**Hand-over after the visit to the paint-line builder**

They need a six-axis painting robot arm that hangs high in a spray booth, with the frame that carries it. It sprays racks of small parts now done by hand in solvent fumes. They would take 300 a year.

**The booth**
- The roof holds filters and takes no load. The side walls do, 2,350 mm apart. The second wall is put up against our frame.
- Each wall has eight M12 threads in two columns 65 mm apart. Going down, the rows are 133, 120 and 148 mm apart.
- On each wall we may cover a strip 650 mm high and 350 mm deep. Supply lines enter just above it, through the right-hand wall.
- The gun's tip works about 1 m below the top row of threads. Racks fill the floor.

**The work**
- Payload 5 kg, on a tool face to ISO 9409-1-40-4-M6.
- Reach at least 1.3 m from the first axis to the tool face.
- Sideways strokes at 1 m/s.
- People bump into the gun: 200 N across it must not damage the arm.
- Arm and frame together at most 300 kg, for their hoist.

**Surroundings**
- Paint mist and solvent vapour, zone 1. IP65.
- Their cabinet stands outside the booth and supplies 220 V and clean air.
- After a weekend with the plugs pulled, the arm must start without being set up again.
- Painters change hoses often and must not have to open the arm for it.

**Money and our shop**
They will pay if our works cost stays near €12,000, without cabinet and gun. We build machines in small series. Tooling money for the whole job is €80,000, and two fitters with one hoist assemble each arm.

# The design

**What the booth and the gun ask for**

The hard cases are the arm stretched out level with 5 kg on it, a 200 N push at the gun, and vapour around six motors. I estimate 13 kg for the upper arm, 16 for the elbow, 8 for the forearm and 3 for the wrist. These need weighing.

**1. Bolt the arm to the front of the frame, not under it**

Hung under the frame, the shoulder would sit 400 mm below it. That leaves about 200 mm above the gun's level, and a 560 mm upper arm would have to fold up beside the racks. On the front face, axis 1 is level and the shoulder hangs 57 mm above the underside of the frame's lower tube. Axis 1 then also swings the gun sideways, which is the painting stroke. The price is that axis 1 carries weight.

**2. Two tubes instead of one**

The arm's overhang is roughly 760 N m. One 100 × 100 × 4 tube takes it in twist: 380 N m × 1,163 mm / (80 GPa × 3.5 × 10⁶ mm⁴) = 1.6 mrad, or 2.7 mm at a tool face 1.7 m out. Two such tubes, 415 mm apart, more than halve that. A 20 mm plate joins them and takes four M16 on a 300 mm square.

**3. Lengths**

The arm has 160 mm from axis 1 to axis 2, then 560 mm, then √(630² + 90²) = 636 mm to the wrist centre and 103 mm to the tool face. Stretched out, that is 1,459 mm.

**4. A hollow first joint, plain second and third joints**

All thirteen lines pass through axis 1 in a 39 mm guard tube and fill a third of it. That needs a hollow reducer with its motor beside it. Doing the same at axes 2 and 3 would add a gear stage to each. The cost aim decides against it: their motors sit straight on the joint axes, and the nine lines that go on past the turret run in a 40 mm conduit outside the upper arm.

**5. Wrist motors out in the forearm**

Motors 5 and 6 could sit behind the elbow and drive through nested shafts and bevel gears. Out at the fork and wrist they weigh 1.3 and 0.7 kg and cost axis 2 about 22 N m of its 412. I accept that and avoid the shafts. Motor 5 drives by belt, so it can lie across the root of the fork. Motor 6 sits directly behind its reducer.

**6. Torque, axis by axis**

| Axis | Motor and ratio | Holding need | Rated / peak |
|---|---|---|---|
| 1 | 1.5 kW, gears 25:75 and cycloidal 36.75 | 391 N m | 445 / 1,330 |
| 2 | 1.5 kW, cycloidal 126 | 301 | 412 / 1,029 |
| 3 | 750 W, cycloidal 108 | 90 | 219 / 612 |
| 4 | 400 W, belt 24:36 and strain wave 50 | 5 | 39 / 98 |
| 5 | 200 W, belt 1:1 and strain wave 80 | 5 | 24 / 51 |
| 6 | 100 W, strain wave 50 | 2.5, load 50 mm off axis | 7 / 23 |

- Axis 1: 9.81 × (12 × 0.16 + 13 × 0.44 + 16 × 0.72 + 8 × 1.16 + 3 × 1.36 + 5 × 1.46) = 391 N m. The 12 kg are motor and reducer 2.
- Axes 4 and 5: 5 kg × 9.81 × 0.103 m = 5 N m.
- The reducers' own main bearings carry the joints. A thin ball bearing supports the far side of the fork, and another the forearm in its nose. Every motor has a brake.

**7. Stops that spare the castings**

Axis 1 turns ±170°, and a rib under the turret meets a pin in the base at 171°. At peak torque the pin sees 1,330 / 0.187 = 7.1 kN. Even at its very tip that gives 7.1 kN × 47 mm / 1,045 mm³ = 320 MPa, below the yield of S355. A full-speed overrun bends the pin, which is then replaced. Axes 2 and 3 meet polyurethane buffers face on, so the studs only locate them.

**8. Keep vapour out with air**

Flameproof housings round six motors would be heavy. Instead the arm is sealed and flushed. Air at 40 l/min goes to the wrist cap and flows back past every motor to a 5 mbar valve in the base. Five minutes pass 200 litres, six times the arm's 32. A flow switch lets the cabinet cut power. FKM gaskets, lip seals and a V-ring close the joints.

**9. Cables inside, hoses outside**

- The main harness twists over 0.7 m at axis 1. At 360° per metre that allows 252° against 170°. Slit rubber stars in split clamps hold both ends.
- The forearm's 78 mm bore houses the lead coil for axis 4.
- Wrist leads part at small plates in the elbow and the right cheek. Their 11 × 8 mm connectors pass the 23 mm liner, so finished leads can be pulled through.
- Paint and air hoses run outside in a sleeve and are tied on, so painters never open the arm.
- The encoders count turns without a battery, so the counts outlast pulled plugs. A battery board would stay live when the air is off and vapour can creep in, and a 0.47 F capacitor to bridge its cell change would hold 0.5 × 0.47 F × (3.4 V)² = 2.7 J. About 0.2 mJ can ignite solvent vapour. These encoders live on the pulses of a Wiegand wire, each under 1 µJ, which is 200 times less.

**10. Sand castings for the links**

Twelve castings share €80,000 with the star's mould and the gasket dies, so under €7,000 each. That buys patterns and core boxes, not dies. The castings of the moving links are A356, with walls of mostly 7 to 10 mm, 5 in the covers, and 3 mm of stock on most machined faces. The base doesn't move and is ductile iron. One cheek cover fits both sides.

**Making**

- Frame: sawn tube and laser-cut S235, welded and painted. The threads and dowel holes for the arm's foot are finished after welding.
- Base, turret and its hub, upper arm, elbow, fork, wrist body: cored sand castings, then milled. Covers: sand cast, then milled at the seats and round the screw heads, and drilled.
- Neck, nose, elbow ring, spindle, journal, liner, guard tube, stop pin, wrist cap, motor adapter, tool flange: turned.
- Gear pair: 16MnCr5, hobbed, case-hardened. Pulleys: aluminium, turned, with milled grooves.
- Gun bracket: 6 mm stainless steel, laser cut and bent once.
- Clamps, splice plates, hub caps, motor bracket, motor plate, connector panel: laser cut. Cable stars: moulded NBR. Gaskets: die-cut FKM.
- Bought: motors, reducers, bearings, seals, belts, buffers, connectors, air fittings, gun.

**Assembly and service**

1. Weld and paint the frame.
2. Build drive 1 on the bench and bolt it into the base. Add guard tube and turret.
3. Fit reducer 2, motor 2 and the upper arm.
4. Build the elbow on the bench and bolt it on, still open. Add the forearm neck and the fork.
5. Thread the main harness up to the elbow and the wrist leads through the forearm, and plug them together. Close the right cheek, fit motor 4 and its belt, and close the elbow.
6. Clamp the main harness, then close the turret and base.
7. Hoist the arm by three eyebolts onto the frame's dowel and diamond pin, then fit gun and hoses.

The forearm comes off after its leads are unplugged in the elbow.

**Check against the brief**

- Payload 5 kg: met on holding torque for axes 2 to 6, with estimated masses. A load centred 100 mm ahead of the tool face adds 5 N m at most to each of axes 1 to 5. That brings axis 1 to 396 of 445 N m before cables and hoses, so it isn't shown there. All of it must be weighed before release; above 445, the gear pair needs a higher ratio. Tool face to ISO 9409-1-40-4-M6: met, four M6 on a 40 mm circle, 50 mm outside.
- Reach 1.3 m: met, 1,459 mm.
- Gun's tip about 1 m below the top threads: met, 973 mm as drawn.
- Stroke 1 m/s: axis 1 at 160°/s gives 2.3 m/s at 0.84 m. Met on drive speed; a level stroke is to be timed.
- 200 N at the gun: not fully shown on paper, still to be tested. On the nozzle the push gives axis 5 200 N × 0.274 m = 55 N m, and a 5 kg load centred 100 mm ahead of the tool face adds 10 N m. These 65 N m exceed the peak of 51, but that is the reducer's limit for every start and stop. For a rare knock, catalogues allow a flat strain wave reducer of this size and ratio about 89 N m. The maker of ours must confirm that before release, or axis 5 needs a larger one, which the model doesn't have. The push also tilts reducer 6's output bearing with 200 N × 0.195 m = 39 N m, and the load adds 6. That must be checked against its catalogue limit, or reducer 6 must grow too. The bracket sees at most 34 N m / 185 mm³ = 182 MPa at its screw row, not far below the yield of stainless 304, about 210 MPa.
- Walls: met, 2,350 mm long; the end plates are 570 × 304 mm, of 650 × 350 allowed, and use all eight threads. The lines enter just above the right-hand plate.
- 300 kg: 253 kg estimated, to be weighed.
- IP65 and zone 1: to be tested and certified. When the air fails, only the intrinsically safe flow switch stays live.
- 220 V supply: met, all six motors are 220 V types. Clean air: 40 l/min needed, to be agreed with the builder. Start after a weekend unplugged: provided for, to be tested.
- Hoses changed without opening the arm: met, all three run outside from wall to gun.
- Works cost and tool money: not costed. Quotes are due before release, as are the assembly hours for two fitters at 300 a year. Sand castings, plain joints 2 and 3, one motor size for axes 1 and 2 and the shared cheek cover serve them.

Weak spots still open:
- With axis 2 fully back, the conduit clears the stop pin by only about 2 mm. It needs a guide there, which isn't drawn.
- Axis 4's leads use their whole twist allowance: 0.5 m for 180°. They need more free length, or the axis less travel.
- The outside conduit and hose sleeve collect overspray. The builder must say how often they can be cleaned or changed.

design.py (build123d, millimetres) builds the pieces and their assembly, and ends with product, the parts list, where each made piece names the folder of its shop programs. Its other words: bodies: what moves as one, the first standing still; joins: how the copies of a body hold; joints: a tree, each at 0 in the pose drawn; couples: gears, screws, belts and cables; cables: drawn only; order: each copy with the way it comes from, and how far; show: about six seconds of the product at work; stands: false if it is held, hung or bolted down; mounted: what a wall, door or bench holds; part_of: the larger machine; yearly: how many are made in a year; spec: the ratings, loads, sizes and flows of such a product; drives: what moves each axis; tools: tool points with their payload. Part 1 of 5:

FILE: design.py
"""Six-axis painting arm on the beam frame of a spray booth.

Each link is drawn in its own frame as if the arm stood upright: X forward, Y left, Z up, the origin on its joint.
A way such as "+y" is the direction in which a face looks; (u, v) are the two other coordinates, in the order x, y, z.
"""
import math
from collections import namedtuple
from functools import cache
from itertools import accumulate
from operator import mul

from build123d import *


# ---- Axes
SHOULDER_X, SHOULDER_Z = 160, 400  # axis 2 from the foot's middle
ARM_LENGTH = 560  # axis 2 to axis 3
FOREARM_Z, FOREARM_LENGTH = 90, 630  # axis 3 to axis 4, and on to the wrist centre
FLANGE_X = 103  # wrist centre to the tool face
POSE = {1: -2.5, 2: -13, 3: 46, 4: 0, 5: -76, 6: 0}
LIMITS = {1: (-170, 170), 2: (-95, 160), 3: (-100, 80), 4: (-180, 180), 5: (-125, 125), 6: (-360, 360)}  # axis 2 ends short of the lower beam

# ---- Throughout
STOCK = 3  # left on cast faces that are machined
DRAFT = math.tan(math.radians(1.3))
CORE_RADIUS = 3
LEAD = 0.5  # lead-in chamfer
EDGE_BREAK = 0.4  # on the square outer edges of milled and cut faces; it is not drawn
PLAY = 0.04  # comes off a spigot or shaft that slides into its bore
GRIP = 0.02  # interference of a bearing's seat or a diamond pin's shank
FLOAT, FLOAT_GAP = 0.03, 0.5  # a support bearing floats: the play of its loose ring, and the room beside it
GASKET, GASKET_SHEET = 1, 1.2  # as squeezed, and as cut
O_RING_CORD, O_RING_GROOVE = 2, (2.8, 1.6)  # squeezed by a fifth
PLUG_THREAD = 10
MARK_WIDE, MARK_LONG = 4, 6  # zero marks: a gauge drops into a pair of these notches when the axis stands at 0
Buffer = namedtuple("Buffer", "d high thread stud")
BUFFER_2, BUFFER_3 = Buffer(50, 40, 10, 20), Buffer(30, 30, 8, 15)  # axes 2 and 3 meet these just past either end of their range
WASHERS = {8: (8.4, 16, 1.6), 10: (10.5, 20, 2), 12: (13, 24, 2.5), 16: (17, 30, 3)}  # ISO 7089
SMALL_WASHER = (8.4, 15, 1.6)  # ISO 7092
PITCH = {3: 0.5, 4: 0.7, 5: 0.8, 6: 1, 8: 1.25, 10: 1.5, 12: 1.75, 16: 2, 24: 3, 36: 1.5}
TAP_DRILL = {3: 2.5, 4: 3.3, 5: 4.2, 6: 5, 8: 6.8, 10: 8.5, 12: 10.2, 16: 14, 24: 21, 36: 34.5}
CLEARANCE = {3: 3.4, 4: 4.5, 5: 5.5, 6: 6.6, 8: 9, 10: 11, 12: 13.5, 16: 18}
HEAD = {3: 5.5, 4: 7, 5: 8.5, 6: 10, 8: 13, 10: 16, 16: 24}  # ISO 4762
DRILL_POINT = 140

# ---- Frame
SPAN = 2350
BEAM, BEAM_WALL, BEAM_RADIUS, BEAM_PITCH = 100, 4, 8, 415
END_THICK, END_FRONT, END_TOP, END_BOTTOM = 12, -14, 265, -305
END_DEPTH_TOP, END_DEPTH_BOTTOM, END_KNEE = 290, 130, 120
WALL_BOLTS = [(y, z) for z in (118, -15, -135, -283) for y in (30, 95)]
PLATE_WIDE, PLATE_HIGH, PLATE_THICK = 400, 495, 20
AXIS_1_DROP = 40  # below the frame's middle

# ---- Base
FOOT, FOOT_THICK, FOOT_SEAT, FOOT_CORNER, FOOT_BOLTS = 370, 25, 23, 30, 300
FOOT_DOWELS = [(150, 110), (-150, -110)]
EYEBOLT, FOOT_EYEBOLTS = 10, [(130, 13), (-130, 13)]  # DIN 580, for hoisting; a third goes into the turret's back
BARREL_R, BARREL_BORE_R, BARREL_TOP = 145, 138, 196
BOX_BACK, BOX_HALF, BOX_TOP, BASE_WALL = -237, 85, 194, 8
DECK_UNDER, DECK_SEAT, DECK_BOSS_R = 32, 46, 98
PANEL_Z, PANEL_WIDE, PANEL_HIGH, PANEL_THICK, PANEL_MARGIN = 98, 148, 176, 5, 8
WINDOW_SIZE, WINDOW_CORNER = (108, 136), 8.5  # milled with the panel's seat
PANEL_LAND, PANEL_GROOVE, PANEL_SEAL, PANEL_GRIP = 2, (5, 1.6), (3.2, 2), 0.2  # the panel seats on iron and squeezes its gasket by a fifth; the gasket is stretched over the land
Connector = namedtuple("Connector", "y holes cut")
POWER, SIGNAL, SOCKET_Z = Connector(-32, (32, 103), (35, 86)), Connector(32, (32, 83), (35, 65)), 110  # bulkhead housings of size 16B and 10B
STOP_PIN_AT, STOP_PIN_D, STOP_PIN_HIGH, STOP_PIN_ROOT, STOP_PIN_COLLAR, STOP_PIN_THREAD, STOP_PIN_STUD = (-187, 0), 22, 52, 3, (38, 5), 24, 30
STOP_BOSS, STOP_SLEEVE_D, STOP_SLEEVE_LONG, STOP_SLEEVE_GRIP = 34, 32, 30, 0.5
ZERO_PIN_AT, ZERO_PIN = (-157, 0), 8  # a pin through the turret's rim finds the zero of axis 1
PURGE_AT, VENT_AT, PURGE_PORT, BOX_ROOF = (-212, 16), (-204, 50), (20, 22), BOX_TOP - 14
VENT_STEM, MONITOR_D, MONITOR_HIGH = 22, 28, 22  # the purge monitor is screwed onto the vent valve's stem
EARTH_X, EARTH_AT, LUG_LONG = -148, (0, PANEL_Z), 14
BOX_FRONT, BASE_CLAMP_AT, BASE_CLAMP_Z = -150, (-181, 0), 53
GREASE_Z, GREASE_Y, GREASE_WAY, GREASE_STEP, GREASE_RISER = 39, 154, 6, 84, 40  # reducer 1 drains through the deck to a plug in the barrel
DECK_RING, GUARD_RING_Z = 92, 39  # keep the grease out of the cable way
GUARD_D, GUARD_BORE, GUARD_TOP, GUARD_FLANGE = 45, 39, 158, (68, 4)

# ---- Axis 1 drive
RING_D, RING_PILOT, RING_UNDER, RING_TOP, RING_PCD = 250, 199, 88, 112, 233  # hollow cycloidal reducer, size 100C
CARRIER_D, CARRIER_PCD, SLEEVE_TOP, SLEEVE_PILOT = 180, 130, 124, 60
MODULE, PINION_TEETH, WHEEL_TEETH, BACKLASH = 1.5, 25, 75, 0.08
WHEEL_WIDE, PINION_FROM, PINION_TO, PINION_HUB = 14, 122, 140, (32, 156)
MOTOR_1_X = -MODULE * (PINION_TEETH + WHEEL_TEETH) / 2
HUB_R, HUB_INNER_R, HUB_PILOT, HUB_CEILING, HUB_FLOOR, HUB_TOP = 135.5, 113, 265, 140, 160, 207
BEARING_1, SEAL_1 = (55, 68, 7), (GUARD_D, 55, 4)  # a 6711 steadies the centre wheel; the lip seal above it runs on the guard tube

# ---- Turret
RIM_R, RIM_UNDER, RIM_TOP, RIM_SCREW_R = 168, 204, 226, 125.5
RIM_CROWN, RIM_SEAT = 228, 223
SKIRT_D, SKIRT_END = 272, 197
STOP_1_RIB, STOP_1_HALF = [(196, 240, 4), (196, 316, 4), (104, 250, 4), (104, 218, 4), (150, 218, 4)], 13  # under the nose; it meets the stop pin at 171 degrees either way
STOP_2_ANGLES, STOP_2_REACH = (161, -96), (95, 122)  # where the arm's front and back flanks meet their buffers, and how far along each flank
STOP_2_END, STOP_2_WEB = -174, (16, 58, -148)  # the block that carries these buffers, and its web down to the rim
TURRET_HALF, TURRET_BACK_R, TURRET_WALL = 92, 146, 8
SEAM_X, SEAM_Z, SEAM_RADIUS = 57, 316, 10
SHOULDER_R, PEAR_TIP = 96, (88, 282, 30)
DISH_AT, DISH_R, DISH_DEEP, SIDE_PAD_Y = (-8, 268), 28, 10, 104
GLAND_THREAD, OUTLET_AT, OUTLET_Y = 36, (-25, 278), -114  # M36 x 1.5; it carries the conduit over stop pin and purge union, and stays under the arm on its squeezed buffer
TURRET_EARTH, TURRET_EYEBOLT = (58, 272), (0, 272)
CLAMP_AT, CLAMP_Z, CLAMP_FOOT = (0, 56), 276, [(-38, 10), (-51, 10)]  # where the turret grips the harness, and the screws in the clamp's foot
MOTOR_2_Y, REDUCER_2_Y, SHROUD_Y = -22, -68, -106
HOOD_LOW, HOOD_HIGH, COVER_WALL = 336, 430, 5
SHOULDER_END, SHOULDER_KNEE, SHOULDER_FACE_R = 170, 134, 68

# ---- Upper arm
ARM_IN, ARM_OUT, ARM_BEVEL, ARM_BLEND, ARM_WALL = -108, -188, 20, 10, 7
ARM_ROOT, ARM_NECK, ARM_WAIST = 72, 60, (-46, 310, 1200)
OUTPUT_Y, WEB_Y, ACCESS_D, OUTPUT_RING = -113, -133, 100, 30
CAP_D, CAP_THICK, CAP_PCD = 126, 3, 114
LUG_Z, LUG_R, LUG_Y = 185, 46, -222
ARM_EARTH, HOLDER_Z, SLEEVE_ON_ARM = (0, LUG_Z - 28), LUG_Z + 26, (44, -246)
HOLDER_FOOT, FOOT_BUSH_D, FOOT_BUSH_FLANGE = 6, 11, (14, 1.5)  # steel bushes take the screws' force through the plastic holders' feet
CONDUIT_SCREW_X, HOLDER_SCREW_X = 34, 20
STOP_3_ANGLES, STOP_3_R, STOP_3_Y = (82, -103), 104, -90  # where two lugs on the elbow meet their buffers on the upper arm, and the line that these lie on
STOP_3_HALF, STOP_3_END, STOP_3_LUG, STOP_3_LUG_END = 16, -74, 36, -104  # the square block that carries these buffers back to back, and the lugs

# ---- Elbow
ELBOW_R, ELBOW_HALF, ELBOW_WALL, ELBOW_BEVEL = 79, 70, 7, 13
ELBOW_TOP, ELBOW_FRONT, ELBOW_BACK_TOP, ELBOW_BACK_LOW = 152, 142, -94, -120
ELBOW_LEFT, ELBOW_RIGHT, CAP_END = 72, -71, 137
COVE_R, COVE_ANGLE = 30, 188.5  # the blend of the box's underside into the barrel
MOTOR_3_Y = -30
ELBOW_PLUG_AT, ELBOW_PLUG_X = (40, 52), -113  # for a gauge, to test the seals
INLET_AT, INLET_R, INLET_Y = (24, 115), 36, -90
LID_BACK, LID_FRONT, LID_HALF, LID_TOP, LID_NOSE, LID_TAIL = -91, 137, 55, 196, 14, (24, 16)
FIELD_AT, FIELD_SIZE, FIELD_DEEP = 8, (96, 62), 1.5
MOTOR_4_X, BELT_4_CENTRES, LEDGE_Z, LEDGE_Y, BRACKET_THICK = 92, 67, 134, 35, 12
SHIM = (5, 10, 0.5)  # DIN 988; a thicker or thinner pair tensions the belt
SPLICE_X = 60  # the wrist's leads part here, so that the forearm comes off and the belt can be changed

# ---- Forearm
NOSE_D, NOSE_END = 122, 190
SPINDLE_D, SPINDLE_END, COLLAR_D, COLLAR_THICK, COLLAR_PCD = 65, 201, 116, 10, 104
LINER_D, LINER_BORE, LINER_FROM, LINER_FLANGE = 27, 23, 101, (55, 2)
NECK_D, NECK_BORE, NECK_PILOT = 92, 78, 80
FORK_LENGTH, FORK_R, FORK_HALF, FORK_SLOT, FORK_THROAT = 215, 50, 64, 39.5, -84
CHEEK_BACK, CHEEK_OUT, CHEEK_SLOPE = -183, 84, 37
POCKET_Y, POCKET_R, POCKET_HALF, POCKET_BACK = 52, 42.5, 34, -175
BELT_5_CENTRES, PLATE_5_THICK = 122.5, 5
SLOT_STOCK, SLOT_MILLED = 2.5, -62  # the slot is milled where the wrist swings, from there forward
CHEEK_SPLICE_X = -91  # motor 6 is plugged in under the right cheek cover
JOURNAL_D, JOURNAL_BORE, JOURNAL_PILOT, JOURNAL_FLANGE = 55, 30, 40, (60, 4)

# ---- Wrist and tool
WRIST_HALF, WRIST_HUB_R, WRIST_BACK, WRIST_FRONT, WRIST_BORE = 38, 45, -50, 48, 56
WRIST_SEAT, WRIST_SEAT_D = 30, 38  # reducer 5 is screwed on from inside, through the journal's hole
WRIST_CAP_END, REDUCER_6_X, ADAPTER_D = -72, 56, 73
TOOL_D, TOOL_PCD, TOOL_RECESS, TOOL_DEEP, TOOL_THICK = 50, 40, 25, 6, 17  # ISO 9409-1-40-4-M6
BRACKET_SHEET, BRACKET_WIDE, BRACKET_Y, BRACKET_END = 6, 44, 40, 244
GUN_X, GUN_Y, GUN_REACH, HORN_Y, HORN_HALF = 226, 10, 48, 13, 4
GUN_HALF, GUN_EARTH = 18, (GUN_X, GUN_Y + 8)

# ---- Harness
TUBE = (6, "air")
LINE_D = {  # each motor's two leads and the purge tube, in their order round a cable star
    (1, "encoder"): 6, (1, "power"): 9, (2, "power"): 9, (2, "encoder"): 6, (5, "encoder"): 5, (6, "encoder"): 4.5, (4, "encoder"): 5, TUBE: 4,
    (3, "encoder"): 5, (4, "power"): 6, (5, "power"): 6, (6, "power"): 4.5, (3, "power"): 7,
}
STAR_D, STAR_WALL, STAR_BITE, STAR_SLIT, STAR_START = 43, 2, 0.4, 1, 250  # each hole is smaller than its line by the bite
CLAMP_BORE, CLAMP_LONG, CLAMP_WALL, CLAMP_EAR, CLAMP_HALF, CLAMP_SCREWS = 42, 15, 4, 8, 33, (28.5, -28.5)
SPLICE_SHEET, SPLICE_HALF, SPLICE_HIGH, SPLICE_FOOT, SPLICE_AXIS, SPLICE_SCREWS = 1, 25, 26, 12, 14, [(7, 17), (7, -17)]
SPLICE_PITCH, SPLICE_WINDOW, SPLICE_BODY, SPLICE_ENDS = (28, 11), (14, 8.2, 0.3), (11, 8), (-9, 8, 16)  # a socket's back and mouth, and the back of its plug
COUPLING_THREAD, COUPLING_REACH = 5, 11

# ---- Belts, HTD 5M
BELT_PITCH, BELT_WIDE, BELT_BACK, PITCH_LINE, GROOVE_D, GROOVE_DEEP, TOOTH_TIP = 5, 9, 1.7, 0.57, 3.2, 2.2, 0.5
SMALL_TEETH, LARGE_TEETH, PULLEY_WIDE, PULLEY_FLANGE = 24, 36, 13, 1.5

# ---- Bought drives, catalogue sizes
Servo = namedtuple("Servo", "watts square pilot pcd screw flange shaft reach key stator brake encoder grams")
SERVO_1500 = Servo(1500, 100, 95, 115, 8, 10, 19, 40, 6, 118, 35, 30, 5600)
SERVO_750 = Servo(750, 80, 70, 90, 6, 8, 16, 35, 5, 88, 32, 25, 3100)
SERVO_400 = Servo(400, 60, 50, 70, 4, 7, 14, 28, 5, 78, 30, 22, 1700)
SERVO_200 = Servo(200, 60, 50, 70, 4, 7, 14, 25, 5, 58, 30, 22, 1300)
SERVO_100 = Servo(100, 40, 30, 46, 4, 5, 8, 25, 3, 54, 26, 20, 700)
Cyclo = namedtuple("Cyclo", "d pilot back flange pcd screw output carrier output_pcd output_screw hub seal tail dowel output_dowel")
CYCLO_42 = Cyclo(159, 130, 20, 25, 145, 6, REDUCER_2_Y - OUTPUT_Y, 112, 76, 10, 32, 52, REDUCER_2_Y - MOTOR_2_Y + 6, 8, 8)
CYCLO_25 = Cyclo(133, 112, 19, 20, 123, 5, ELBOW_RIGHT - OUTPUT_Y, 94, 68, 8, 28, 47, ELBOW_RIGHT - MOTOR_3_Y + 6, 5, 6)
CASE_SCREWS = 16
Wave = namedtuple("Wave", "d pilot flange pcd output_d output output_pcd input_d")
WAVE_25 = Wave(110, 86, 10, 102, 58, 27, 45, 38)
WAVE_20 = Wave(82, 64, 7, 74, 44, 16, 28, 10)
WAVE_14 = Wave(73, 38, 7, 65, 32, 32, 17, 16)
HOLLOW_4 = 29

# ---- Where the links stand; heights count from the tip of the gun

def chain(height):
    base = Plane((0, -PLATE_THICK, height - AXIS_1_DROP), (0, 0, -1), (0, -1, 0)).location
    steps = [Rot(0, 0, POSE[1]), Pos(SHOULDER_X, 0, SHOULDER_Z) * Rot(0, POSE[2], 0), Pos(0, 0, ARM_LENGTH) * Rot(0, POSE[3], 0),
             Pos(0, 0, FOREARM_Z) * Rot(POSE[4], 0, 0), Pos(FOREARM_LENGTH, 0, 0), Rot(0, POSE[5], 0), Rot(POSE[6], 0, 0)]
    return list(accumulate(steps, mul, initial=base))


GUN_NOZZLE = GUN_X + GUN_REACH
FRAME_Z = -(chain(0)[-1] * Pos(GUN_NOZZLE, GUN_Y + HORN_Y, -HORN_HALF)).position.Z
BASE, TURRET, ARM, ELBOW, FOREARM, FORK, WRIST, TOOL = chain(FRAME_Z)
FRAME = Pos(0, 0, FRAME_Z)
LINKS = {"frame": FRAME, "base": BASE, "turret": TURRET, "upper arm": ARM, "elbow": ELBOW, "forearm": FOREARM, "fork": FORK, "wrist": WRIST, "tool": TOOL,
         "input 1": TURRET, "rotor 2": TURRET, "rotor 3": ELBOW, "rotor 6": WRIST}
MIDDLE, SHOULDER, ELBOW_END, AXIS_4 = (0, 0), (SHOULDER_X, SHOULDER_Z), (0, ARM_LENGTH), (0, FOREARM_Z)
NECK_END = FOREARM_LENGTH - FORK_LENGTH
PANEL_FACE, BOX_SEAT = BOX_BACK - PANEL_THICK, BOX_TOP - 2
OUTPUT_4_X, OUTPUT_5_Y, JOURNAL_END = ELBOW_FRONT + WAVE_25.output, POCKET_Y - WAVE_20.output, -POCKET_Y - FLOAT_GAP - JOURNAL_FLANGE[1]


# ======== Drawing aids

def spot(way, u, v, h):
    return Vector({"x": (h, u, v), "y": (u, h, v), "z": (u, v, h)}[way[-1]])


def sense(way):
    return -1 if way[0] == "-" else 1


def against(way):
    return ("+" if sense(way) < 0 else "-") + way[-1]


def stand(way, at, h):
    """The place at (u, v, h) whose z points that way."""
    return Plane(spot(way, *at, h), spot(way, 1, 0, 0), spot(way, 0, 0, sense(way))).location


def polar(r, angle, at=MIDDLE):
    return at[0] + r * math.cos(math.radians(angle)), at[1] + r * math.sin(math.radians(angle))


def ring(count, pcd, start=0, at=MIDDLE):
    return [polar(pcd / 2, start + 360 * k / count, at) for k in range(count)]


def corners(a, b, at=MIDDLE):
    return [(at[0] + i * a / 2, at[1] + j * b / 2) for i, j in ((1, 1), (-1, 1), (-1, -1), (1, -1))]


def oblong(u0, u1, v0, v1, r):
    """An outline is a list of circles (u, v, r), anticlockwise, with a band stretched round them; r < 0 is a hollow bend."""
    return [(u1 - r, v1 - r, r), (u0 + r, v1 - r, r), (u0 + r, v0 + r, r), (u1 - r, v0 + r, r)]


def centred(wide, long, r, at=MIDDLE):
    return oblong(at[0] - wide / 2, at[0] + wide / 2, at[1] - long / 2, at[1] + long / 2, r)


def swung(circles, at, angle):
    """The outline turned by that angle and set on a place."""
    return [(*polar(v, angle + 90, polar(u, angle, at)), r) for u, v, r in circles]


def normals(circles):
    """The outward angle of the tangent that leaves each circle for the next."""
    return [math.atan2(b[1] - a[1], b[0] - a[0]) - math.acos(max(-1, min(1, (a[2] - b[2]) / math.dist(a[:2], b[:2]))))
            for a, b in zip(circles, circles[1:] + circles[:1])]


def inset(circles, by, least=3):
    """The outline moved inward; corners keep a radius."""
    if len(circles) == 1:
        return [(*circles[0][:2], circles[0][2] - by)]
    out, angles = [], normals(circles)
    for (u, v, r), a, b in zip(circles, angles[-1:] + angles, angles):
        short = max(min(least, r) - (r - by), 0) if r > 0 else 0
        slide = short / (1 + math.cos(a - b)) if short else 0
        out.append((u - slide * (math.cos(a) + math.cos(b)), v - slide * (math.sin(a) + math.sin(b)), r - by + short))
    return out


def arcs(circles):
    """Start, middle and end of the arc on each circle."""
    angles = normals(circles)
    for (u, v, r), a, b in zip(circles, angles[-1:] + angles, angles):
        sweep = (b - a) % math.tau if r > 0 else -((a - b) % math.tau)
        yield [(u + r * math.cos(t), v + r * math.sin(t)) for t in (a, a + sweep / 2, a + sweep)]


def band(way, circles, h):
    if len(circles) == 1:
        return Wire([Edge.make_circle(circles[0][2], Plane(stand(way, circles[0][:2], h)))])
    bends, edges = [[spot(way, *p, h) for p in arc] for arc in arcs(circles)], []
    for bend, following in zip(bends, bends[1:] + bends[:1]):
        straight = (following[0] - bend[2]).length > 0.01
        edges.append(Edge.make_three_point_arc(*bend[:2], bend[2] if straight else following[0]))
        if straight:
            edges.append(Edge.make_line(bend[2], following[0]))
    return Wire(edges)


def prism(way, circles, start, end):
    return Solid.extrude(Face(band(way, circles, start)), spot(way, 0, 0, end - start))


def hollow(way, circles, start, end):
    """A cored room, its edges rounded."""
    return lofted(way, [(start, circles), (end, circles)], CORE_RADIUS, (start, end))


def lofted(way, levels, blend=0, blended=()):
    """A ruled loft through (height, outline); the edges at the blended heights are rounded."""
    solid = Solid.make_loft([band(way, circles, h) for h, circles in levels], ruled=True)
    along = spot(way, 0, 0, 1)
    edges = [e for e in solid.edges() if any(all(abs((e @ t).dot(along) - h) < 1e-3 for t in (0, 0.5, 1)) for h in blended)]
    return solid.fillet(blend, edges) if edges else solid


def slab(way, circles, levels, blend=0, blended=(), least=3):
    """One outline lofted through (height, inset): draft and bevels."""
    return lofted(way, [(h, inset(circles, by, least)) for h, by in levels], blend, blended)


def turned(way, at, profile):
    """A revolve of (radius, height) points; a third number rounds that corner."""
    points = [spot(way, at[0] + p[0], at[1], p[1]) for p in profile]
    face = Face(Wire.make_polygon(points))
    for point, p in zip(points, profile):
        if len(p) > 2:
            face = face.fillet_2d(p[2], [min(face.vertices(), key=lambda v: (Vector(v) - point).length)])
    return Solid.revolve(face, 360, Axis(spot(way, *at, 0), spot(way, 0, 0, 1)))


def rod(way, at, d, start, end, bore=0):
    return turned(way, at, [(bore / 2, start), (d / 2, start), (d / 2, end), (bore / 2, end)])


def block(x0, x1, y0, y1, z0, z1):
    return Solid.make_box(abs(x1 - x0), abs(y1 - y0), abs(z1 - z0), Plane((min(x0, x1), min(y0, y1), min(z0, z1))))


def wedge(way, points, start, end):
    return Solid.extrude(Face(Wire.make_polygon([spot(way, *p, start) for p in points])), spot(way, 0, 0, end - start))


def boss(way, at, r, root, end, edge=3):
    """A drafted cast boss of radius r at its end."""
    return turned(way, at, [(0, root), (r + 1.5 * DRAFT * abs(end - root), root), (r, end, edge) if edge else (r, end), (0, end)])


def remove(*solids):
    add(list(solids), mode=Mode.SUBTRACT)


# A lathe piece is a list of steps (diameter, from, to), outside and inside, along a rising height.
Round = namedtuple("Round", "way at outside inside")


def contour(steps, outward, chamfer=LEAD):
    """The (radius, height) points of stepped diameters, with a chamfer on every edge that stands out. A fourth and fifth number give a step's own chamfers."""
    points = []
    for k, (d, start, end, *own) in enumerate(steps):
        for h, other, along, size in ((start, k - 1, 1, own[0] if own else chamfer), (end, k + 1, -1, own[1] if own else chamfer)):
            rise = outward * (d - steps[other][0]) / 2 if 0 <= other < len(steps) else 99
            size = min(size, rise / 2) if d else 0
            points += [(d / 2 - outward * size, h), (d / 2, h + along * size)][::along] if size > 0 else [(d / 2, h)]
    return points


def lathe(shape):
    inside = shape.inside or [(0, shape.outside[0][1], shape.outside[-1][2])]
    points = contour(shape.outside, 1) + contour(inside, -1)[::-1]
    keep = [p for p, a, b in zip(points, points[-1:] + points, points[1:] + points[:1]) if not (p[0] == a[0] == b[0] == 0)]
    return turned(shape.way, shape.at, keep)


# Machined features. Each looks its way; top is where the tool meets it, and bottom its floor.
Seat = namedtuple("Seat", "name way outline top bottom")
Groove = namedtuple("Groove", "name way outline wide top bottom")
Bore = namedtuple("Bore", "name way at d top bottom fit", defaults=[False])
Spigot = namedtuple("Spigot", "name way at d top bottom rough")
Holes = namedtuple("Holes", "name way at d top bottom kind", defaults=["through"])  # through, blind, flat, ream, tap, tap through


def drilled_depth(holes):
    """How far the full diameter of the drill goes."""
    return abs(holes.top - holes.bottom) + {"tap": 3 * PITCH.get(holes.d, 0), "ream": 2}.get(holes.kind, 0)


def machine(cuts):
    """Cuts seats, bores and holes into the piece that is being built."""
    for cut in cuts:
        deep = abs(cut.top - cut.bottom)
        if isinstance(cut, Seat):
            remove(prism(cut.way, cut.outline, cut.bottom, cut.top))
            continue
        if isinstance(cut, Groove):
            remove(prism(cut.way, cut.outline, cut.bottom, cut.top) - prism(cut.way, inset(cut.outline, cut.wide), cut.bottom, cut.top))
            continue
        if isinstance(cut, Spigot):
            edge = cut.top - sense(cut.way) * LEAD
            remove(turned(cut.way, cut.at, [(cut.d / 2 - LEAD, cut.top), (cut.rough / 2, cut.top), (cut.rough / 2, cut.bottom), (cut.d / 2, cut.bottom), (cut.d / 2, edge)]))
            continue
        r, cone = cut.d / 2, 1 / math.tan(math.radians(DRILL_POINT / 2))
        if isinstance(cut, Bore):
            mouth = [(r + LEAD, 0), (r, -LEAD)] if cut.fit else [(r, 0)]
            profile = [(0, 0), *mouth, (r, -deep), (0, -deep)]
        elif cut.kind in ("tap", "ream"):
            pilot, full = (TAP_DRILL[cut.d] if cut.kind == "tap" else cut.d - 0.2) / 2, drilled_depth(cut)
            profile = [(0, 0), (r, 0), (r, -deep), (pilot, -deep), (pilot, -full), (0, -full - pilot * cone)]
        else:
            profile = [(0, 0), (r, 0), (r, -deep), (0, -deep - r * cone * (cut.kind == "blind"))]
        tool = turned("z", MIDDLE, profile)
        remove(*[tool.moved(stand(cut.way, at, cut.top)) for at in ([cut.at] if isinstance(cut, Bore) else cut.at)])


# ======== Screws: link, thread, length, the way the head looks, the face under the head, places
# All are class 12.9, set with a thread locker that also seals the through holes. Metal-to-metal joints in the skin, and the foot, get flange sealant.
# Those of reducers 1 to 3 and of the tool flange hold by friction and take the full torque, on 2 d of thread or more where that is aluminium: M4 4.5, M5 9, M6 15, M8 37, M10 73 N m.
# The others are tightened as class 8.8: M3 1.2, M4 2.8, M5 5.5, M6 9.5, M8 23, M16 195 N m. No head bears on plastic. The paint is masked under the earth lugs.

Screws = namedtuple("Screws", "link d length way seat at")
HOOD_ANGLES = (155, 205)
HOOD_SCREWS_BACK, HOOD_SCREWS_FRONT = [polar(137, a) for a in HOOD_ANGLES], [(36, y) for y in (74, -74)]
PEAR_ANGLES = (150, 75, 0, -75, -120)
PEAR_SCREWS = [*[polar(86, a, SHOULDER) for a in PEAR_ANGLES[:4]], polar(18, PEAR_ANGLES[4], PEAR_TIP[:2])]
LID_SCREWS = corners(LID_FRONT - LID_BACK - 24, 2 * LID_HALF - 22, ((LID_FRONT + LID_BACK) / 2, 0))
CHEEK_SCREWS = [(x, z) for x in (-30, -95, -160) for z in (42, -42)]
MOTOR_4_AT, MOTOR_5_AT = (0, FOREARM_Z + BELT_4_CENTRES), (-BELT_5_CENTRES, 0)
SHELF_Z = FOREARM_Z - SPLICE_AXIS
PANEL_SCREWS = [(i * (PANEL_WIDE / 2 - PANEL_MARGIN) / 3, PANEL_Z + j * (PANEL_HIGH / 2 - PANEL_MARGIN) / 3) for i in (-3, -1, 1, 3) for j in (-3, -1, 1, 3) if 3 in (abs(i), abs(j))]  # four along each edge
COLLAR_HOLES = ring(10, COLLAR_PCD, 18)  # in line at both ends of the neck, so that a long driver reaches the rear screws through the front collar


def motor_screws(link, servo, way, face, at, length, count=4):
    return Screws(link, servo.screw, length, way, face + sense(way) * servo.flange, ring(count, servo.pcd, 45, at))


SCREWS = {
    "Foot bolt": Screws("base", 16, 45, "+z", FOOT_SEAT + WASHERS[16][2], corners(FOOT_BOLTS, FOOT_BOLTS)),
    "Panel screw": Screws("base", 5, 12, "-x", PANEL_FACE, PANEL_SCREWS),
    "Socket screw": Screws("base", 4, 8, "-x", PANEL_FACE - 4, [p for c in (POWER, SIGNAL) for p in corners(*c.holes, (c.y, SOCKET_Z))]),
    "Earth screw": Screws("base", 5, 10, "-x", EARTH_X - 1, [EARTH_AT]),
    "Base clamp screw": Screws("base", 4, 45, "-x", BASE_CLAMP_AT[0] - CLAMP_EAR, [(y, BASE_CLAMP_Z + CLAMP_LONG / 2) for y in CLAMP_SCREWS]),
    "Guard screw": Screws("base", 4, 10, "-z", DECK_UNDER - GUARD_FLANGE[1], ring(3, 57)),
    "Carrier screw": Screws("base", 10, 30, "-z", DECK_UNDER, ring(9, CARRIER_PCD)),
    "Ring screw": Screws("turret", 8, 40, "-z", RING_UNDER, ring(12, RING_PCD, 0)),
    "Wheel screw": Screws("input 1", 5, 16, "+z", SLEEVE_TOP + WHEEL_WIDE - 6, ring(6, 74)),
    "Motor 1 screw": motor_screws("turret", SERVO_1500, "+z", HUB_FLOOR, (MOTOR_1_X, 0), 25),
    "Harness screw": Screws("turret", 4, 25, "+z", CLAMP_Z + CLAMP_LONG, [(CLAMP_AT[0] + x, CLAMP_AT[1] + y) for x, y in CLAMP_FOOT]),
    "Harness cap screw": Screws("turret", 4, 16, "-y", CLAMP_AT[1] - CLAMP_EAR, [(CLAMP_AT[0] + x, CLAMP_Z + CLAMP_LONG / 2) for x in CLAMP_SCREWS]),
    "Turret earth screw": Screws("turret", 5, 10, "-y", STOP_2_END - 1, [TURRET_EARTH]),
    "Turret screw": Screws("turret", 8, 35, "+z", RIM_SEAT + SMALL_WASHER[2], [polar(RIM_SCREW_R, a) for a in (68, 90, 112, -74, -98, -122)]),
    "Hood screw": Screws("turret", 5, 20, "+z", SEAM_Z + 11, HOOD_SCREWS_BACK),
    "Long hood screw": Screws("turret", 5, 55, "+z", SEAM_Z + 46, HOOD_SCREWS_FRONT),
    "Motor 2 screw": motor_screws("turret", SERVO_1500, "+y", MOTOR_2_Y, SHOULDER, 25),
    "Case 2 screw": Screws("turret", 6, 40, "-y", REDUCER_2_Y - CYCLO_42.flange, ring(CASE_SCREWS, CYCLO_42.pcd, 0, SHOULDER)),
    "Input 2 screw": Screws("rotor 2", 6, 40, "-y", REDUCER_2_Y - 22, [SHOULDER]),
    "Shoulder cover screw": Screws("turret", 5, 25, "+y", TURRET_HALF + 16, PEAR_SCREWS),
    "Output 2 screw": Screws("upper arm", 10, 35, "-y", WEB_Y - WASHERS[10][2], ring(8, CYCLO_42.output_pcd, 22.5)),
    "Output 3 screw": Screws("upper arm", 8, 35, "-y", WEB_Y - WASHERS[8][2], ring(8, CYCLO_25.output_pcd, 22.5, ELBOW_END)),
    "Hub cap screw": Screws("upper arm", 4, 10, "-y", ARM_OUT - CAP_THICK, [p for at in (MIDDLE, ELBOW_END) for p in ring(4, CAP_PCD, 45, at)]),
    "Clamp screw": Screws("upper arm", 6, 20, "-y", LUG_Y - HOLDER_FOOT - FOOT_BUSH_FLANGE[1], [(side * CONDUIT_SCREW_X, LUG_Z) for side in (-1, 1)]),
    "Holder screw": Screws("upper arm", 6, 20, "-y", LUG_Y - HOLDER_FOOT - FOOT_BUSH_FLANGE[1], [(side * HOLDER_SCREW_X, HOLDER_Z) for side in (-1, 1)]),
    "Arm earth screw": Screws("upper arm", 5, 10, "-y", LUG_Y - 1, [ARM_EARTH]),
    "Case 3 screw": Screws("elbow", 5, 35, "-y", ELBOW_RIGHT - CYCLO_25.flange - 5, ring(CASE_SCREWS, CYCLO_25.pcd)),
    "Motor 3 screw": motor_screws("elbow", SERVO_750, "+y", MOTOR_3_Y, MIDDLE, 18),
    "Input 3 screw": Screws("rotor 3", 5, 35, "-y", ELBOW_RIGHT - 19, [MIDDLE]),
    "Elbow cap screw": Screws("elbow", 5, 45, "+y", ELBOW_LEFT + 36, ring(4, 138, 45)),
    "Lid screw": Screws("elbow", 5, 35, "+z", ELBOW_TOP + 26, LID_SCREWS),
    "Motor 4 screw": motor_screws("elbow", SERVO_400, "-x", MOTOR_4_X, MOTOR_4_AT, 16),
    "Bracket screw": Screws("elbow", 5, 20, "+z", LEDGE_Z + 10, [(MOTOR_4_X + BRACKET_THICK / 2, y) for y in (40, -40)]),
    "Splice screw": Screws("elbow", 3, 8, "+z", SHELF_Z + SPLICE_SHEET, [(SPLICE_X + x, y) for x, y in SPLICE_SCREWS]),
    "Nose screw": Screws("elbow", 4, 45, "+x", NOSE_END - 14, ring(8, WAVE_25.pcd, 22.5, AXIS_4)),
    "Spindle screw": Screws("forearm", 5, 18, "+x", OUTPUT_4_X + 8 + LINER_FLANGE[1], ring(8, WAVE_25.output_pcd)),
    "Collar screw": Screws("forearm", 5, 18, "+x", SPINDLE_END + COLLAR_THICK, COLLAR_HOLES),
    "Fork screw": Screws("fork", 5, 20, "-x", -FORK_LENGTH - COLLAR_THICK, COLLAR_HOLES),
    "Case 5 screw": Screws("fork", 4, 16, "+y", POCKET_Y + WAVE_20.flange, ring(8, WAVE_20.pcd, 22.5)),
    "Motor 5 screw": motor_screws("fork", SERVO_200, "-y", POCKET_Y, MOTOR_5_AT, 12),
    "Plate screw": Screws("fork", 4, 12, "+y", POCKET_Y + PLATE_5_THICK, corners(88, 50, MOTOR_5_AT)),
    "Left cheek screw": Screws("fork", 4, 16, "+y", FORK_HALF + 8, CHEEK_SCREWS),
    "Right cheek screw": Screws("fork", 4, 16, "-y", -FORK_HALF - 8, CHEEK_SCREWS),
    "Cheek splice screw": Screws("fork", 3, 8, "-y", -POCKET_Y - SPLICE_SHEET, [(CHEEK_SPLICE_X + x, z) for x, z in SPLICE_SCREWS]),
    "Output 5 screw": Screws("wrist", 5, 16, "-y", WRIST_SEAT, ring(6, WAVE_20.output_pcd)),
    "Journal screw": Screws("wrist", 3, 25, "-y", JOURNAL_END, ring(6, 47, 30)),
    "Motor 6 screw": motor_screws("wrist", SERVO_100, "-x", WRIST_FRONT - 2, MIDDLE, 12, count=2),
    "Case 6 screw": Screws("wrist", 4, 25, "+x", REDUCER_6_X + WAVE_14.flange, ring(4, WAVE_14.pcd, 45)),
    "Input 6 screw": Screws("rotor 6", 3, 12, "+x", REDUCER_6_X + 21, [MIDDLE]),
    "Wrist cap screw": Screws("wrist", 3, 10, "-x", WRIST_BACK - 4, ring(4, 65, 45)),
    "Flange screw": Screws("tool", 4, 12, "+x", FLANGE_X - TOOL_DEEP - 4, ring(6, WAVE_14.output_pcd)),
    "Tool screw": Screws("tool", 6, 14, "+x", FLANGE_X + BRACKET_SHEET, ring(4, TOOL_PCD, 45)),
    "Gun screw": Screws("tool", 6, 14, "+y", BRACKET_Y, [(GUN_X - 12, 0), (GUN_X + 8, 0)]),
    "Gun earth screw": Screws("tool", 5, 8, "-z", -GUN_HALF - 1, [GUN_EARTH]),
}

# One dowel clocks each joint between two screws. It is pressed deep into its host, whose face looks that way
# Far from the pilot or round dowel that centres the joint it is a diamond pin, pressed in with its relief toward that centre
PIN_FLANGE, PIN_SEAT = (1.5, 0.9), (2, 1)  # a diamond pin's flange, and the seat that shuts it in between the joint's faces: wider than the pin by, and deep
Dowel = namedtuple("Dowel", "link host d length way face deep at centre", defaults=[None])
HUB_DOWELS = [polar(RIM_SCREW_R, a) for a in (79, -110)]
CASE_DOWEL_ANGLE = 180 / CASE_SCREWS
DOWELS = {
    "Foot dowel": Dowel("base", "Mounting plate", 10, 24, "+z", 0, 12, FOOT_DOWELS[0]),
    "Foot diamond pin": Dowel("base", "Mounting plate", 10, 24, "+z", PIN_SEAT[1], 12 + PIN_SEAT[1], FOOT_DOWELS[1], FOOT_DOWELS[0]),  # its flange lies on the plate, in a seat in the foot
    "Carrier dowel": Dowel("base", "Base", 8, 16, "+z", DECK_SEAT, 8, polar(CARRIER_PCD / 2, 20), MIDDLE),
    "Ring dowel": Dowel("turret", "Turret hub", 8, 20, "-z", RING_TOP, 10, polar(RING_PCD / 2, 15), MIDDLE),
    "Hub dowel": Dowel("turret", "Turret hub", 8, 20, "+z", HUB_TOP, 10, HUB_DOWELS[0]),
    "Hub diamond pin": Dowel("turret", "Turret hub", 8, 20, "+z", HUB_TOP, 10, HUB_DOWELS[1], HUB_DOWELS[0]),
    "Case 2 dowel": Dowel("turret", "Turret", CYCLO_42.dowel, 20, "-y", REDUCER_2_Y, 10, polar(CYCLO_42.pcd / 2, CASE_DOWEL_ANGLE, SHOULDER), SHOULDER),
    "Output 2 dowel": Dowel("upper arm", "Upper arm", CYCLO_42.output_dowel, 20, "+y", OUTPUT_Y, 10, (CYCLO_42.output_pcd / 2, 0), MIDDLE),
    "Output 3 dowel": Dowel("upper arm", "Upper arm", CYCLO_25.output_dowel, 20, "+y", OUTPUT_Y, 10, (CYCLO_25.output_pcd / 2, ARM_LENGTH), ELBOW_END),
    "Case 3 dowel": Dowel("elbow", "Elbow housing", CYCLO_25.dowel, 32, "-y", ELBOW_RIGHT, 8, polar(CYCLO_25.pcd / 2, CASE_DOWEL_ANGLE), MIDDLE),  # also clocks the elbow ring
    "Spindle dowel": Dowel("forearm", "Forearm spindle", 4, 10, "-x", OUTPUT_4_X, 5, polar(WAVE_25.output_pcd / 2, 22.5)),
    "Collar dowel": Dowel("forearm", "Forearm spindle", 4, 10, "+x", SPINDLE_END, 5, polar(COLLAR_PCD / 2, 180), MIDDLE),
    "Fork dowel": Dowel("fork", "Wrist fork", 4, 10, "-x", -FORK_LENGTH, 5, polar(COLLAR_PCD / 2, 0), MIDDLE),
    "Output 5 dowel": Dowel("wrist", "Wrist body", 4, 10, "+y", OUTPUT_5_Y, 5, polar(WAVE_20.output_pcd / 2, 30)),
    "Output 6 dowel": Dowel("tool", "Tool flange", 4, 8, "-x", REDUCER_6_X + WAVE_14.output, 4, polar(WAVE_14.output_d / 2 - 3.5, 30)),
}


def tapped(name, face, through=None):
    """The tapped holes for those screws, from that face: 1.5 pitches past the tip, or through to another face."""
    s = SCREWS[name]
    if through is not None:
        return Holes(name, s.way, s.at, s.d, face, through, "tap through")
    return Holes(name, s.way, s.at, s.d, face, s.seat - sense(s.way) * math.ceil(s.length + 1.5 * PITCH[s.d]), "tap")


def passed(name, far, turn=False):
    """Their clearance holes, from the head to the far face; turn drills them from the far side."""
    s = SCREWS[name]
    return Holes(name, against(s.way), s.at, CLEARANCE[s.d], far, s.seat) if turn else Holes(name, s.way, s.at, CLEARANCE[s.d], s.seat, far)


def sunk(name, top, d=None, washer=False):
    """Their counterbores or spot faces."""
    s = SCREWS[name]
    return Holes(name, s.way, s.at, d or math.ceil(HEAD[s.d] + 1), top, s.seat - (sense(s.way) * WASHERS[s.d][2] if washer else 0), "flat")


def reamed(name, through=None):
    """The dowel's hole in its host: blind, or through to another face."""
    p = DOWELS[name]
    return Holes(name, p.way, [p.at], p.d, p.face, p.face - sense(p.way) * (p.deep + 1) if through is None else through - sense(p.way), "ream")


def pin_seat(name):
    """For a diamond pin's flange."""
    p = DOWELS[name]
    return Holes(name, p.way, [p.at], p.d + PIN_SEAT[0], p.face, p.face - sense(p.way) * PIN_SEAT[1], "flat")


def mating(name, face):
    """Its hole in the other piece, from that face."""
    p = DOWELS[name]
    return Holes(name, against(p.way), [p.at], p.d, face, face + sense(p.way) * (p.length - p.deep + 1), "ream")


def zero_mark(way, at, r, angle, face):
    """A notch in the rim of that face, open outward from radius r."""
    return Seat("zero mark", way, [(*polar(r + out, angle, at), MARK_WIDE / 2) for out in (MARK_WIDE / 2, 10)], face, face - sense(way) * MARK_LONG)


def buffer_hole(b, way, at, face):
    return Holes("buffer", way, [at], b.thread, face, face - sense(way) * (b.stud + 3), "tap")


DIAGONALS = (45, 135, 225, 315)


def scallops(name, top, r, angles):
    """Their recesses, each open to the outside at its angle."""
    s = SCREWS[name]
    return [Seat("scallop", s.way, [(*at, r), (*polar(14, angle, at), 11)], top, s.seat) for at, angle in zip(s.at, angles)]


def plain(way, at, r, level, rise=12):
    """A round face."""
    return Seat("face", way, [(*at, r)], level + sense(way) * rise, level)


def ring_seat(way, at, d, face):
    """A recess in which an O-ring is squeezed between two faces."""
    return Bore("O-ring seat", way, at, d, face, face - sense(way) * O_RING_GROOVE[1])


def cast(skin, room, cuts):
    with BuildPart() as casting:
        add(skin)
        remove(room)
        machine(cuts)
    return casting.part


# ======== Frame

def make_cross_beam():
    with BuildPart() as beam:
        with BuildSketch(Plane.YZ):
            RectangleRounded(BEAM, BEAM, BEAM_RADIUS)
            RectangleRounded(BEAM - 2 * BEAM_WALL, BEAM - 2 * BEAM_WALL, BEAM_RADIUS - BEAM_WALL, mode=Mode.SUBTRACT)
        extrude(amount=SPAN / 2 - END_THICK, both=True)
    return beam.part


END_OUTLINE = [(END_DEPTH_TOP - 10, END_TOP - 10, 10), (END_FRONT + 6, END_TOP - 6, 6), (END_FRONT + 6, END_BOTTOM + 6, 6),
               (END_DEPTH_BOTTOM - 10, END_BOTTOM + 10, 10), (END_DEPTH_TOP - 30, END_KNEE, 30)]
END_VENTS = Holes("vent", "+z", [(BEAM / 2, z) for z in (BEAM_PITCH / 2, -BEAM_PITCH / 2)], CLEARANCE[6], END_THICK, 0)  # vent the welded beams


def make_end_plate():
    with BuildPart() as plate:
        add(prism("z", END_OUTLINE, 0, END_THICK))
        with Locations(*WALL_BOLTS):
            Hole(CLEARANCE[12] / 2)
        machine([END_VENTS])
    return plate.part


MOUNT_OUTLINE = oblong(-PLATE_HIGH / 2 - AXIS_1_DROP, PLATE_HIGH / 2 - AXIS_1_DROP, -PLATE_WIDE / 2, PLATE_WIDE / 2, 10)
MOUNT_CUTS = [tapped("Foot bolt", 0, -PLATE_THICK), Holes("dowel", "+z", FOOT_DOWELS, 10, 0, -13, "flat")]


def make_mounting_plate():
    with BuildPart() as plate:
        add(prism("z", MOUNT_OUTLINE, -PLATE_THICK, 0))
        machine(MOUNT_CUTS)
    return plate.part


# ======== Base

PANEL_OUTLINE, PANEL_WINDOW = centred(PANEL_WIDE, PANEL_HIGH, 8, (0, PANEL_Z)), centred(*WINDOW_SIZE, WINDOW_CORNER, (0, PANEL_Z))
PANEL_SEAL_LINE = inset(PANEL_WINDOW, -PANEL_LAND - PANEL_GROOVE[0] / 2)


@cache
def base_skin():
    foot = oblong(-FOOT / 2, FOOT / 2, -FOOT / 2, FOOT / 2, FOOT_CORNER)
    box = oblong(BOX_BACK - 1.5, -60, -BOX_HALF, BOX_HALF, 12)
    root = BARREL_R + DRAFT * (BARREL_TOP - FOOT_THICK)
    with BuildPart() as skin:
        add(slab("z", foot, [(-STOCK, 0), (FOOT_THICK + 2, 0.8)], 4, [FOOT_THICK + 2]))
        add(turned("z", MIDDLE, [(0, 10), (root + 14, 10), (root + 14, FOOT_THICK + 1), (root, FOOT_THICK + 3, 10), (BARREL_R, BARREL_TOP + STOCK), (0, BARREL_TOP + STOCK)]))
        add(slab("z", box, [(-STOCK, -4), (BOX_TOP, 0)], 9, [BOX_TOP]))  # connector box
        fillet(skin.edges(Select.NEW), 4)
        add(slab("z", oblong(-14, 14, BARREL_BORE_R, GREASE_Y + STOCK, 4), [(FOOT_SEAT, 0), (GREASE_Z + 14, 1)], 2, [GREASE_Z + 14]))  # pad of the grease outlet
    return skin.part


@cache
def base_room():
    under, over = DECK_UNDER - STOCK, DECK_SEAT + 2 * STOCK
    with BuildPart() as room:
        add(turned("z", MIDDLE, [(0, over), (DECK_BOSS_R, over), (DECK_BOSS_R + 10, DECK_SEAT - 2, 6), (BARREL_BORE_R, DECK_SEAT - 2, 6), (BARREL_BORE_R, BARREL_TOP + 9), (0, BARREL_TOP + 9)]))
        add(turned("z", MIDDLE, [(0, -9), (BARREL_BORE_R + 2, -9), (BARREL_BORE_R + 2, DECK_UNDER + 2, 8), (DECK_BOSS_R - 8, DECK_UNDER + 2), (DECK_BOSS_R - 18, under), (0, under)]))
        add(hollow("z", oblong(BOX_BACK + 14, BOX_FRONT, BASE_WALL - BOX_HALF, BOX_HALF - BASE_WALL, 8), BASE_WALL, BOX_ROOF))
        remove(boss("z", STOP_PIN_AT, STOP_PIN_COLLAR[0] / 2 + 2, BOX_TOP, BOX_TOP - STOP_BOSS))
        remove(prism("y", oblong(-10, 10, GREASE_Z - 9, GREASE_Z + 9, 5), DECK_BOSS_R - 16, BARREL_R))  # rib round the grease way
        add(prism("x", oblong(-48, 48, BASE_WALL - 1, DECK_UNDER, 6), -BARREL_R - 30, -110))  # cable tunnel
        add(prism("x", inset(PANEL_WINDOW, STOCK), BOX_BACK - 12, BOX_BACK + 20))
    return room.part

BASE_CUTS = [
    Seat("foot", "-z", oblong(BOX_BACK - 22, FOOT / 2 + 12, -FOOT / 2 - 12, FOOT / 2 + 12, 30), -STOCK, 0),
    plain("-z", MIDDLE, 78, DECK_UNDER, STOCK),
    Bore("guard tube", "-z", MIDDLE, GUARD_D, DECK_UNDER, DECK_SEAT + 7, True),
    passed("Carrier screw", DECK_SEAT + 2 * STOCK), tapped("Guard screw", DECK_UNDER),
    Holes("Foot bolt", "-z", SCREWS["Foot bolt"].at, CLEARANCE[16], 0, FOOT_THICK + 2),
    Holes("dowel", "-z", FOOT_DOWELS, 10, 0, FOOT_THICK + 3, "ream"), pin_seat("Foot diamond pin")._replace(way="-z", top=0, bottom=PIN_SEAT[1]),
    plain("+z", MIDDLE, BARREL_R + 3, BARREL_TOP, STOCK),
    plain("+z", MIDDLE, DECK_BOSS_R + 6, DECK_SEAT + STOCK, STOCK),
    Bore("reducer pilot", "+z", MIDDLE, CARRIER_D, DECK_SEAT + STOCK, DECK_SEAT, True), ring_seat("+z", MIDDLE, DECK_RING, DECK_SEAT),
    reamed("Carrier dowel"), pin_seat("Carrier dowel"), Holes("zero pin", "+z", [ZERO_PIN_AT], ZERO_PIN, BOX_TOP, BOX_TOP - 8, "ream"),
    sunk("Foot bolt", FOOT_THICK + 2, 32, washer=True),
    Holes("air unions", "+z", [PURGE_AT, VENT_AT], 20, BOX_TOP, BOX_SEAT, "flat"), Holes("air unions", "+z", [PURGE_AT, VENT_AT], 10, BOX_SEAT, BOX_ROOF, "tap through"),
    Holes("stop pin", "+z", [STOP_PIN_AT], STOP_PIN_COLLAR[0] + 2, BOX_TOP, BOX_SEAT, "flat"), Holes("stop pin", "+z", [STOP_PIN_AT], STOP_PIN_THREAD, BOX_SEAT, BOX_TOP - STOP_BOSS, "tap through"),
    Seat("panel seat", "-x", oblong(-BOX_HALF - 14, BOX_HALF + 14, -12, BOX_TOP + 12, 20), BOX_BACK - 9, BOX_BACK),
    Seat("window", "-x", PANEL_WINDOW, BOX_BACK, BOX_BACK + 16), tapped("Panel screw", BOX_BACK),
    Groove("gasket groove", "-x", inset(PANEL_SEAL_LINE, -PANEL_GROOVE[0] / 2), PANEL_GROOVE[0], BOX_BACK, BOX_BACK + PANEL_GROOVE[1]),
    Holes("earth lug", "-x", [EARTH_AT], 38, EARTH_X - 2, EARTH_X, "flat"), tapped("Earth screw", EARTH_X, 1 - BARREL_BORE_R),
    Holes("eyebolt", "-x", FOOT_EYEBOLTS, 32, -FOOT / 2, 2 - FOOT / 2, "flat"), Holes("eyebolt", "-x", FOOT_EYEBOLTS, EYEBOLT, 2 - FOOT / 2, 22 - FOOT / 2, "tap"),
    Holes("grease outlet", "+y", [(0, GREASE_Z)], 20, GREASE_Y + 9, GREASE_Y, "flat"), Holes("grease outlet", "+y", [(0, GREASE_Z)], PLUG_THREAD, GREASE_Y, GREASE_Y - 10, "tap"),
]


BASE_VENTS = Holes("purge air", "+z", ring(4, 244, 45), 9, DECK_SEAT - 2, DECK_UNDER + 2)
BASE_DRILLINGS = [Holes("grease way", "+y", [(0, GREASE_Z)], GREASE_WAY + 2, GREASE_Y, GREASE_STEP, "blind"), Holes("grease way", "+y", [(0, GREASE_Z)], GREASE_WAY, GREASE_STEP, GREASE_RISER - 4, "blind"),
                  Holes("grease way", "+z", [(0, GREASE_RISER)], GREASE_WAY - 1, DECK_SEAT, GREASE_Z, "blind"), tapped("Base clamp screw", BOX_FRONT, 5 - BARREL_BORE_R)]


def make_base():
    return cast(base_skin(), base_room(), [BASE_VENTS, *BASE_CUTS, *BASE_DRILLINGS])


SOCKET_WINDOWS = [oblong(c.y - c.cut[0] / 2, c.y + c.cut[0] / 2, SOCKET_Z - c.cut[1] / 2, SOCKET_Z + c.cut[1] / 2, 3) for c in (POWER, SIGNAL)]
PANEL_TAPS = [tapped("Socket screw", PANEL_FACE, BOX_BACK)]


def make_connector_panel():
    with BuildPart() as panel:
        add(prism("x", PANEL_OUTLINE, PANEL_FACE, BOX_BACK))
        remove(*[prism("x", window, PANEL_FACE, BOX_BACK) for window in SOCKET_WINDOWS])
        machine([passed("Panel screw", BOX_BACK), *PANEL_TAPS])
    return panel.part


GUARD = Round("z", MIDDLE, [(GUARD_FLANGE[0], DECK_UNDER - GUARD_FLANGE[1], DECK_UNDER), (GUARD_D - PLAY, DECK_UNDER, GUARD_TOP, LEAD, 1)],
              [(GUARD_BORE, DECK_UNDER - GUARD_FLANGE[1], GUARD_TOP, 1.5, 1)])
GUARD_CUTS = [passed("Guard screw", DECK_UNDER)]


def turned_piece(shape, cuts=()):
    with BuildPart() as piece:
        add(lathe(shape))
        machine(cuts)
    return piece.part


def make_guard_tube():
    with BuildPart() as tube:
        add(turned_piece(GUARD, GUARD_CUTS))
        remove(o_ring_groove(GUARD_D, GUARD_RING_Z))
    return tube.part


STOP_PIN = Round("z", MIDDLE, [(STOP_PIN_THREAD, -STOP_PIN_STUD, -5, 2, LEAD), (19.6, -5, 0), (STOP_PIN_COLLAR[0], 0, STOP_PIN_COLLAR[1]), (STOP_PIN_D, STOP_PIN_COLLAR[1], STOP_PIN_HIGH, LEAD, 1.5)], None)
STOP_PIN_CUTS = [Holes("tommy hole", "+x", [(0, STOP_PIN_HIGH - 9)], 8, STOP_PIN_D / 2, -STOP_PIN_D / 2)]


def make_stop_pin():
    with BuildPart() as pin:
        add(lathe(STOP_PIN))
        fillet(pin.edges().filter_by(GeomType.CIRCLE).filter_by_position(Axis.Z, STOP_PIN_COLLAR[1] - 0.1, STOP_PIN_COLLAR[1] + 0.1).sort_by(SortBy.RADIUS)[0], STOP_PIN_ROOT)
        machine(STOP_PIN_CUTS)
    return pin.part


# ======== Harness clamps and splice plates
# A clamp's bore lies along Z and its cap on -Y. The cap is screwed down metal to metal, which squeezes the rubber star by a tenth round every line.

def star_places():
    """Each line's hole lies just inside the rim, with like webs between them."""
    reach = {line: STAR_D / 2 - STAR_WALL - d / 2 for line, d in LINE_D.items()}
    spans = [(d + STAR_WALL) / reach[line] for line, d in LINE_D.items()]
    return {line: polar(reach[line], STAR_START + 360 * (end - span / 2) / sum(spans)) for line, span, end in zip(LINE_D, spans, accumulate(spans))}


IN_STAR = star_places()


def make_cable_star():  # the lines are pressed in through the slits, with their plugs on; drawn as moulded
    with BuildPart() as star:
        with BuildSketch():
            Circle(STAR_D / 2)
            for line, (x, y) in IN_STAR.items():
                with Locations(Pos(x, y) * Rot(0, 0, math.degrees(math.atan2(y, x)))):
                    Circle((LINE_D[line] - STAR_BITE) / 2, mode=Mode.SUBTRACT)
                    Rectangle(STAR_D / 4, STAR_SLIT, align=(Align.MIN, Align.CENTER), mode=Mode.SUBTRACT)
        extrude(amount=CLAMP_LONG)
    return star.part


def clamp_half(*back):
    """The outline of a half on +Y: its joint face with the bore, and those corners."""
    return [(-CLAMP_BORE / 2 - 1, 1, 1), (0, 0, -CLAMP_BORE / 2), (CLAMP_BORE / 2 + 1, 1, 1), (CLAMP_HALF - 1, 1, 1), *back]


CLAMP_R, BASE_CLAMP_DEEP, CLAMP_TOE = CLAMP_BORE / 2 + CLAMP_WALL, BOX_FRONT - BASE_CLAMP_AT[0], CLAMP_FOOT[1][0] - 5
CLAMP_HOLES = [(x, CLAMP_LONG / 2) for x in CLAMP_SCREWS]
CLAMP_HALVES = {  # outline, holes
    "Clamp cap": (clamp_half((CLAMP_HALF - 1, CLAMP_EAR - 1, 1), (CLAMP_R, CLAMP_EAR + 1, -1), (0, 0, CLAMP_R), (-CLAMP_R, CLAMP_EAR + 1, -1), (1 - CLAMP_HALF, CLAMP_EAR - 1, 1), (1 - CLAMP_HALF, 1, 1)),
                  [Holes("screw", "+y", CLAMP_HOLES, CLEARANCE[4], CLAMP_EAR, 0)]),
    "Base clamp": (clamp_half((CLAMP_HALF - 1, BASE_CLAMP_DEEP - 1, 1), (1 - CLAMP_HALF, BASE_CLAMP_DEEP - 1, 1), (1 - CLAMP_HALF, 1, 1)),
                   [Holes("screw", "-y", CLAMP_HOLES, CLEARANCE[4], 0, BASE_CLAMP_DEEP)]),
    "Harness clamp": (clamp_half((CLAMP_HALF - 4, 14, 4), (0, 0, CLAMP_R), (CLAMP_TOE + 4, 14, 4), (CLAMP_TOE + 4, 4, 4)),
                      [Holes("cap screw", "-y", CLAMP_HOLES, 4, 0, 10, "tap"), Holes("foot screw", "+z", CLAMP_FOOT, CLEARANCE[4], CLAMP_LONG, 0)]),
}


def make_clamp_half(name):
    outline, holes = CLAMP_HALVES[name]
    with BuildPart() as half:
        add(prism("z", outline, 0, CLAMP_LONG))
        machine(holes)
    return half.part


SPLICE_SLOTS = corners(*SPLICE_PITCH, (0, SPLICE_AXIS))  # the upper two are motor 6's
SPLICE_CORNER = 2


def make_splice_plate():  # it stands on Z = 0, and the leads pass along X
    t = SPLICE_SHEET
    with BuildPart() as plate:
        with BuildSketch(Plane.XZ) as side:
            Polygon((0, 0), (SPLICE_FOOT, 0), (SPLICE_FOOT, t), (t, t), (t, SPLICE_HIGH), (0, SPLICE_HIGH), align=None)
            fillet(side.vertices().sort_by_distance((t, t))[0], t)
            fillet(side.vertices().sort_by_distance((0, 0))[0], 2 * t)
        extrude(amount=SPLICE_HALF, both=True)
        fillet(plate.edges().filter_by(Axis.X).group_by(Axis.Z)[-1] + plate.edges().filter_by(Axis.Z).group_by(Axis.X)[-1], SPLICE_CORNER)
        remove(*[prism("x", centred(*SPLICE_WINDOW, at), 0, t) for at in SPLICE_SLOTS])
        machine([Holes("screw", "+z", SPLICE_SCREWS, CLEARANCE[3], t, 0), Holes("coupling", "+x", [(0, SPLICE_AXIS)], CLEARANCE[COUPLING_THREAD], t, 0)])
    return plate.part
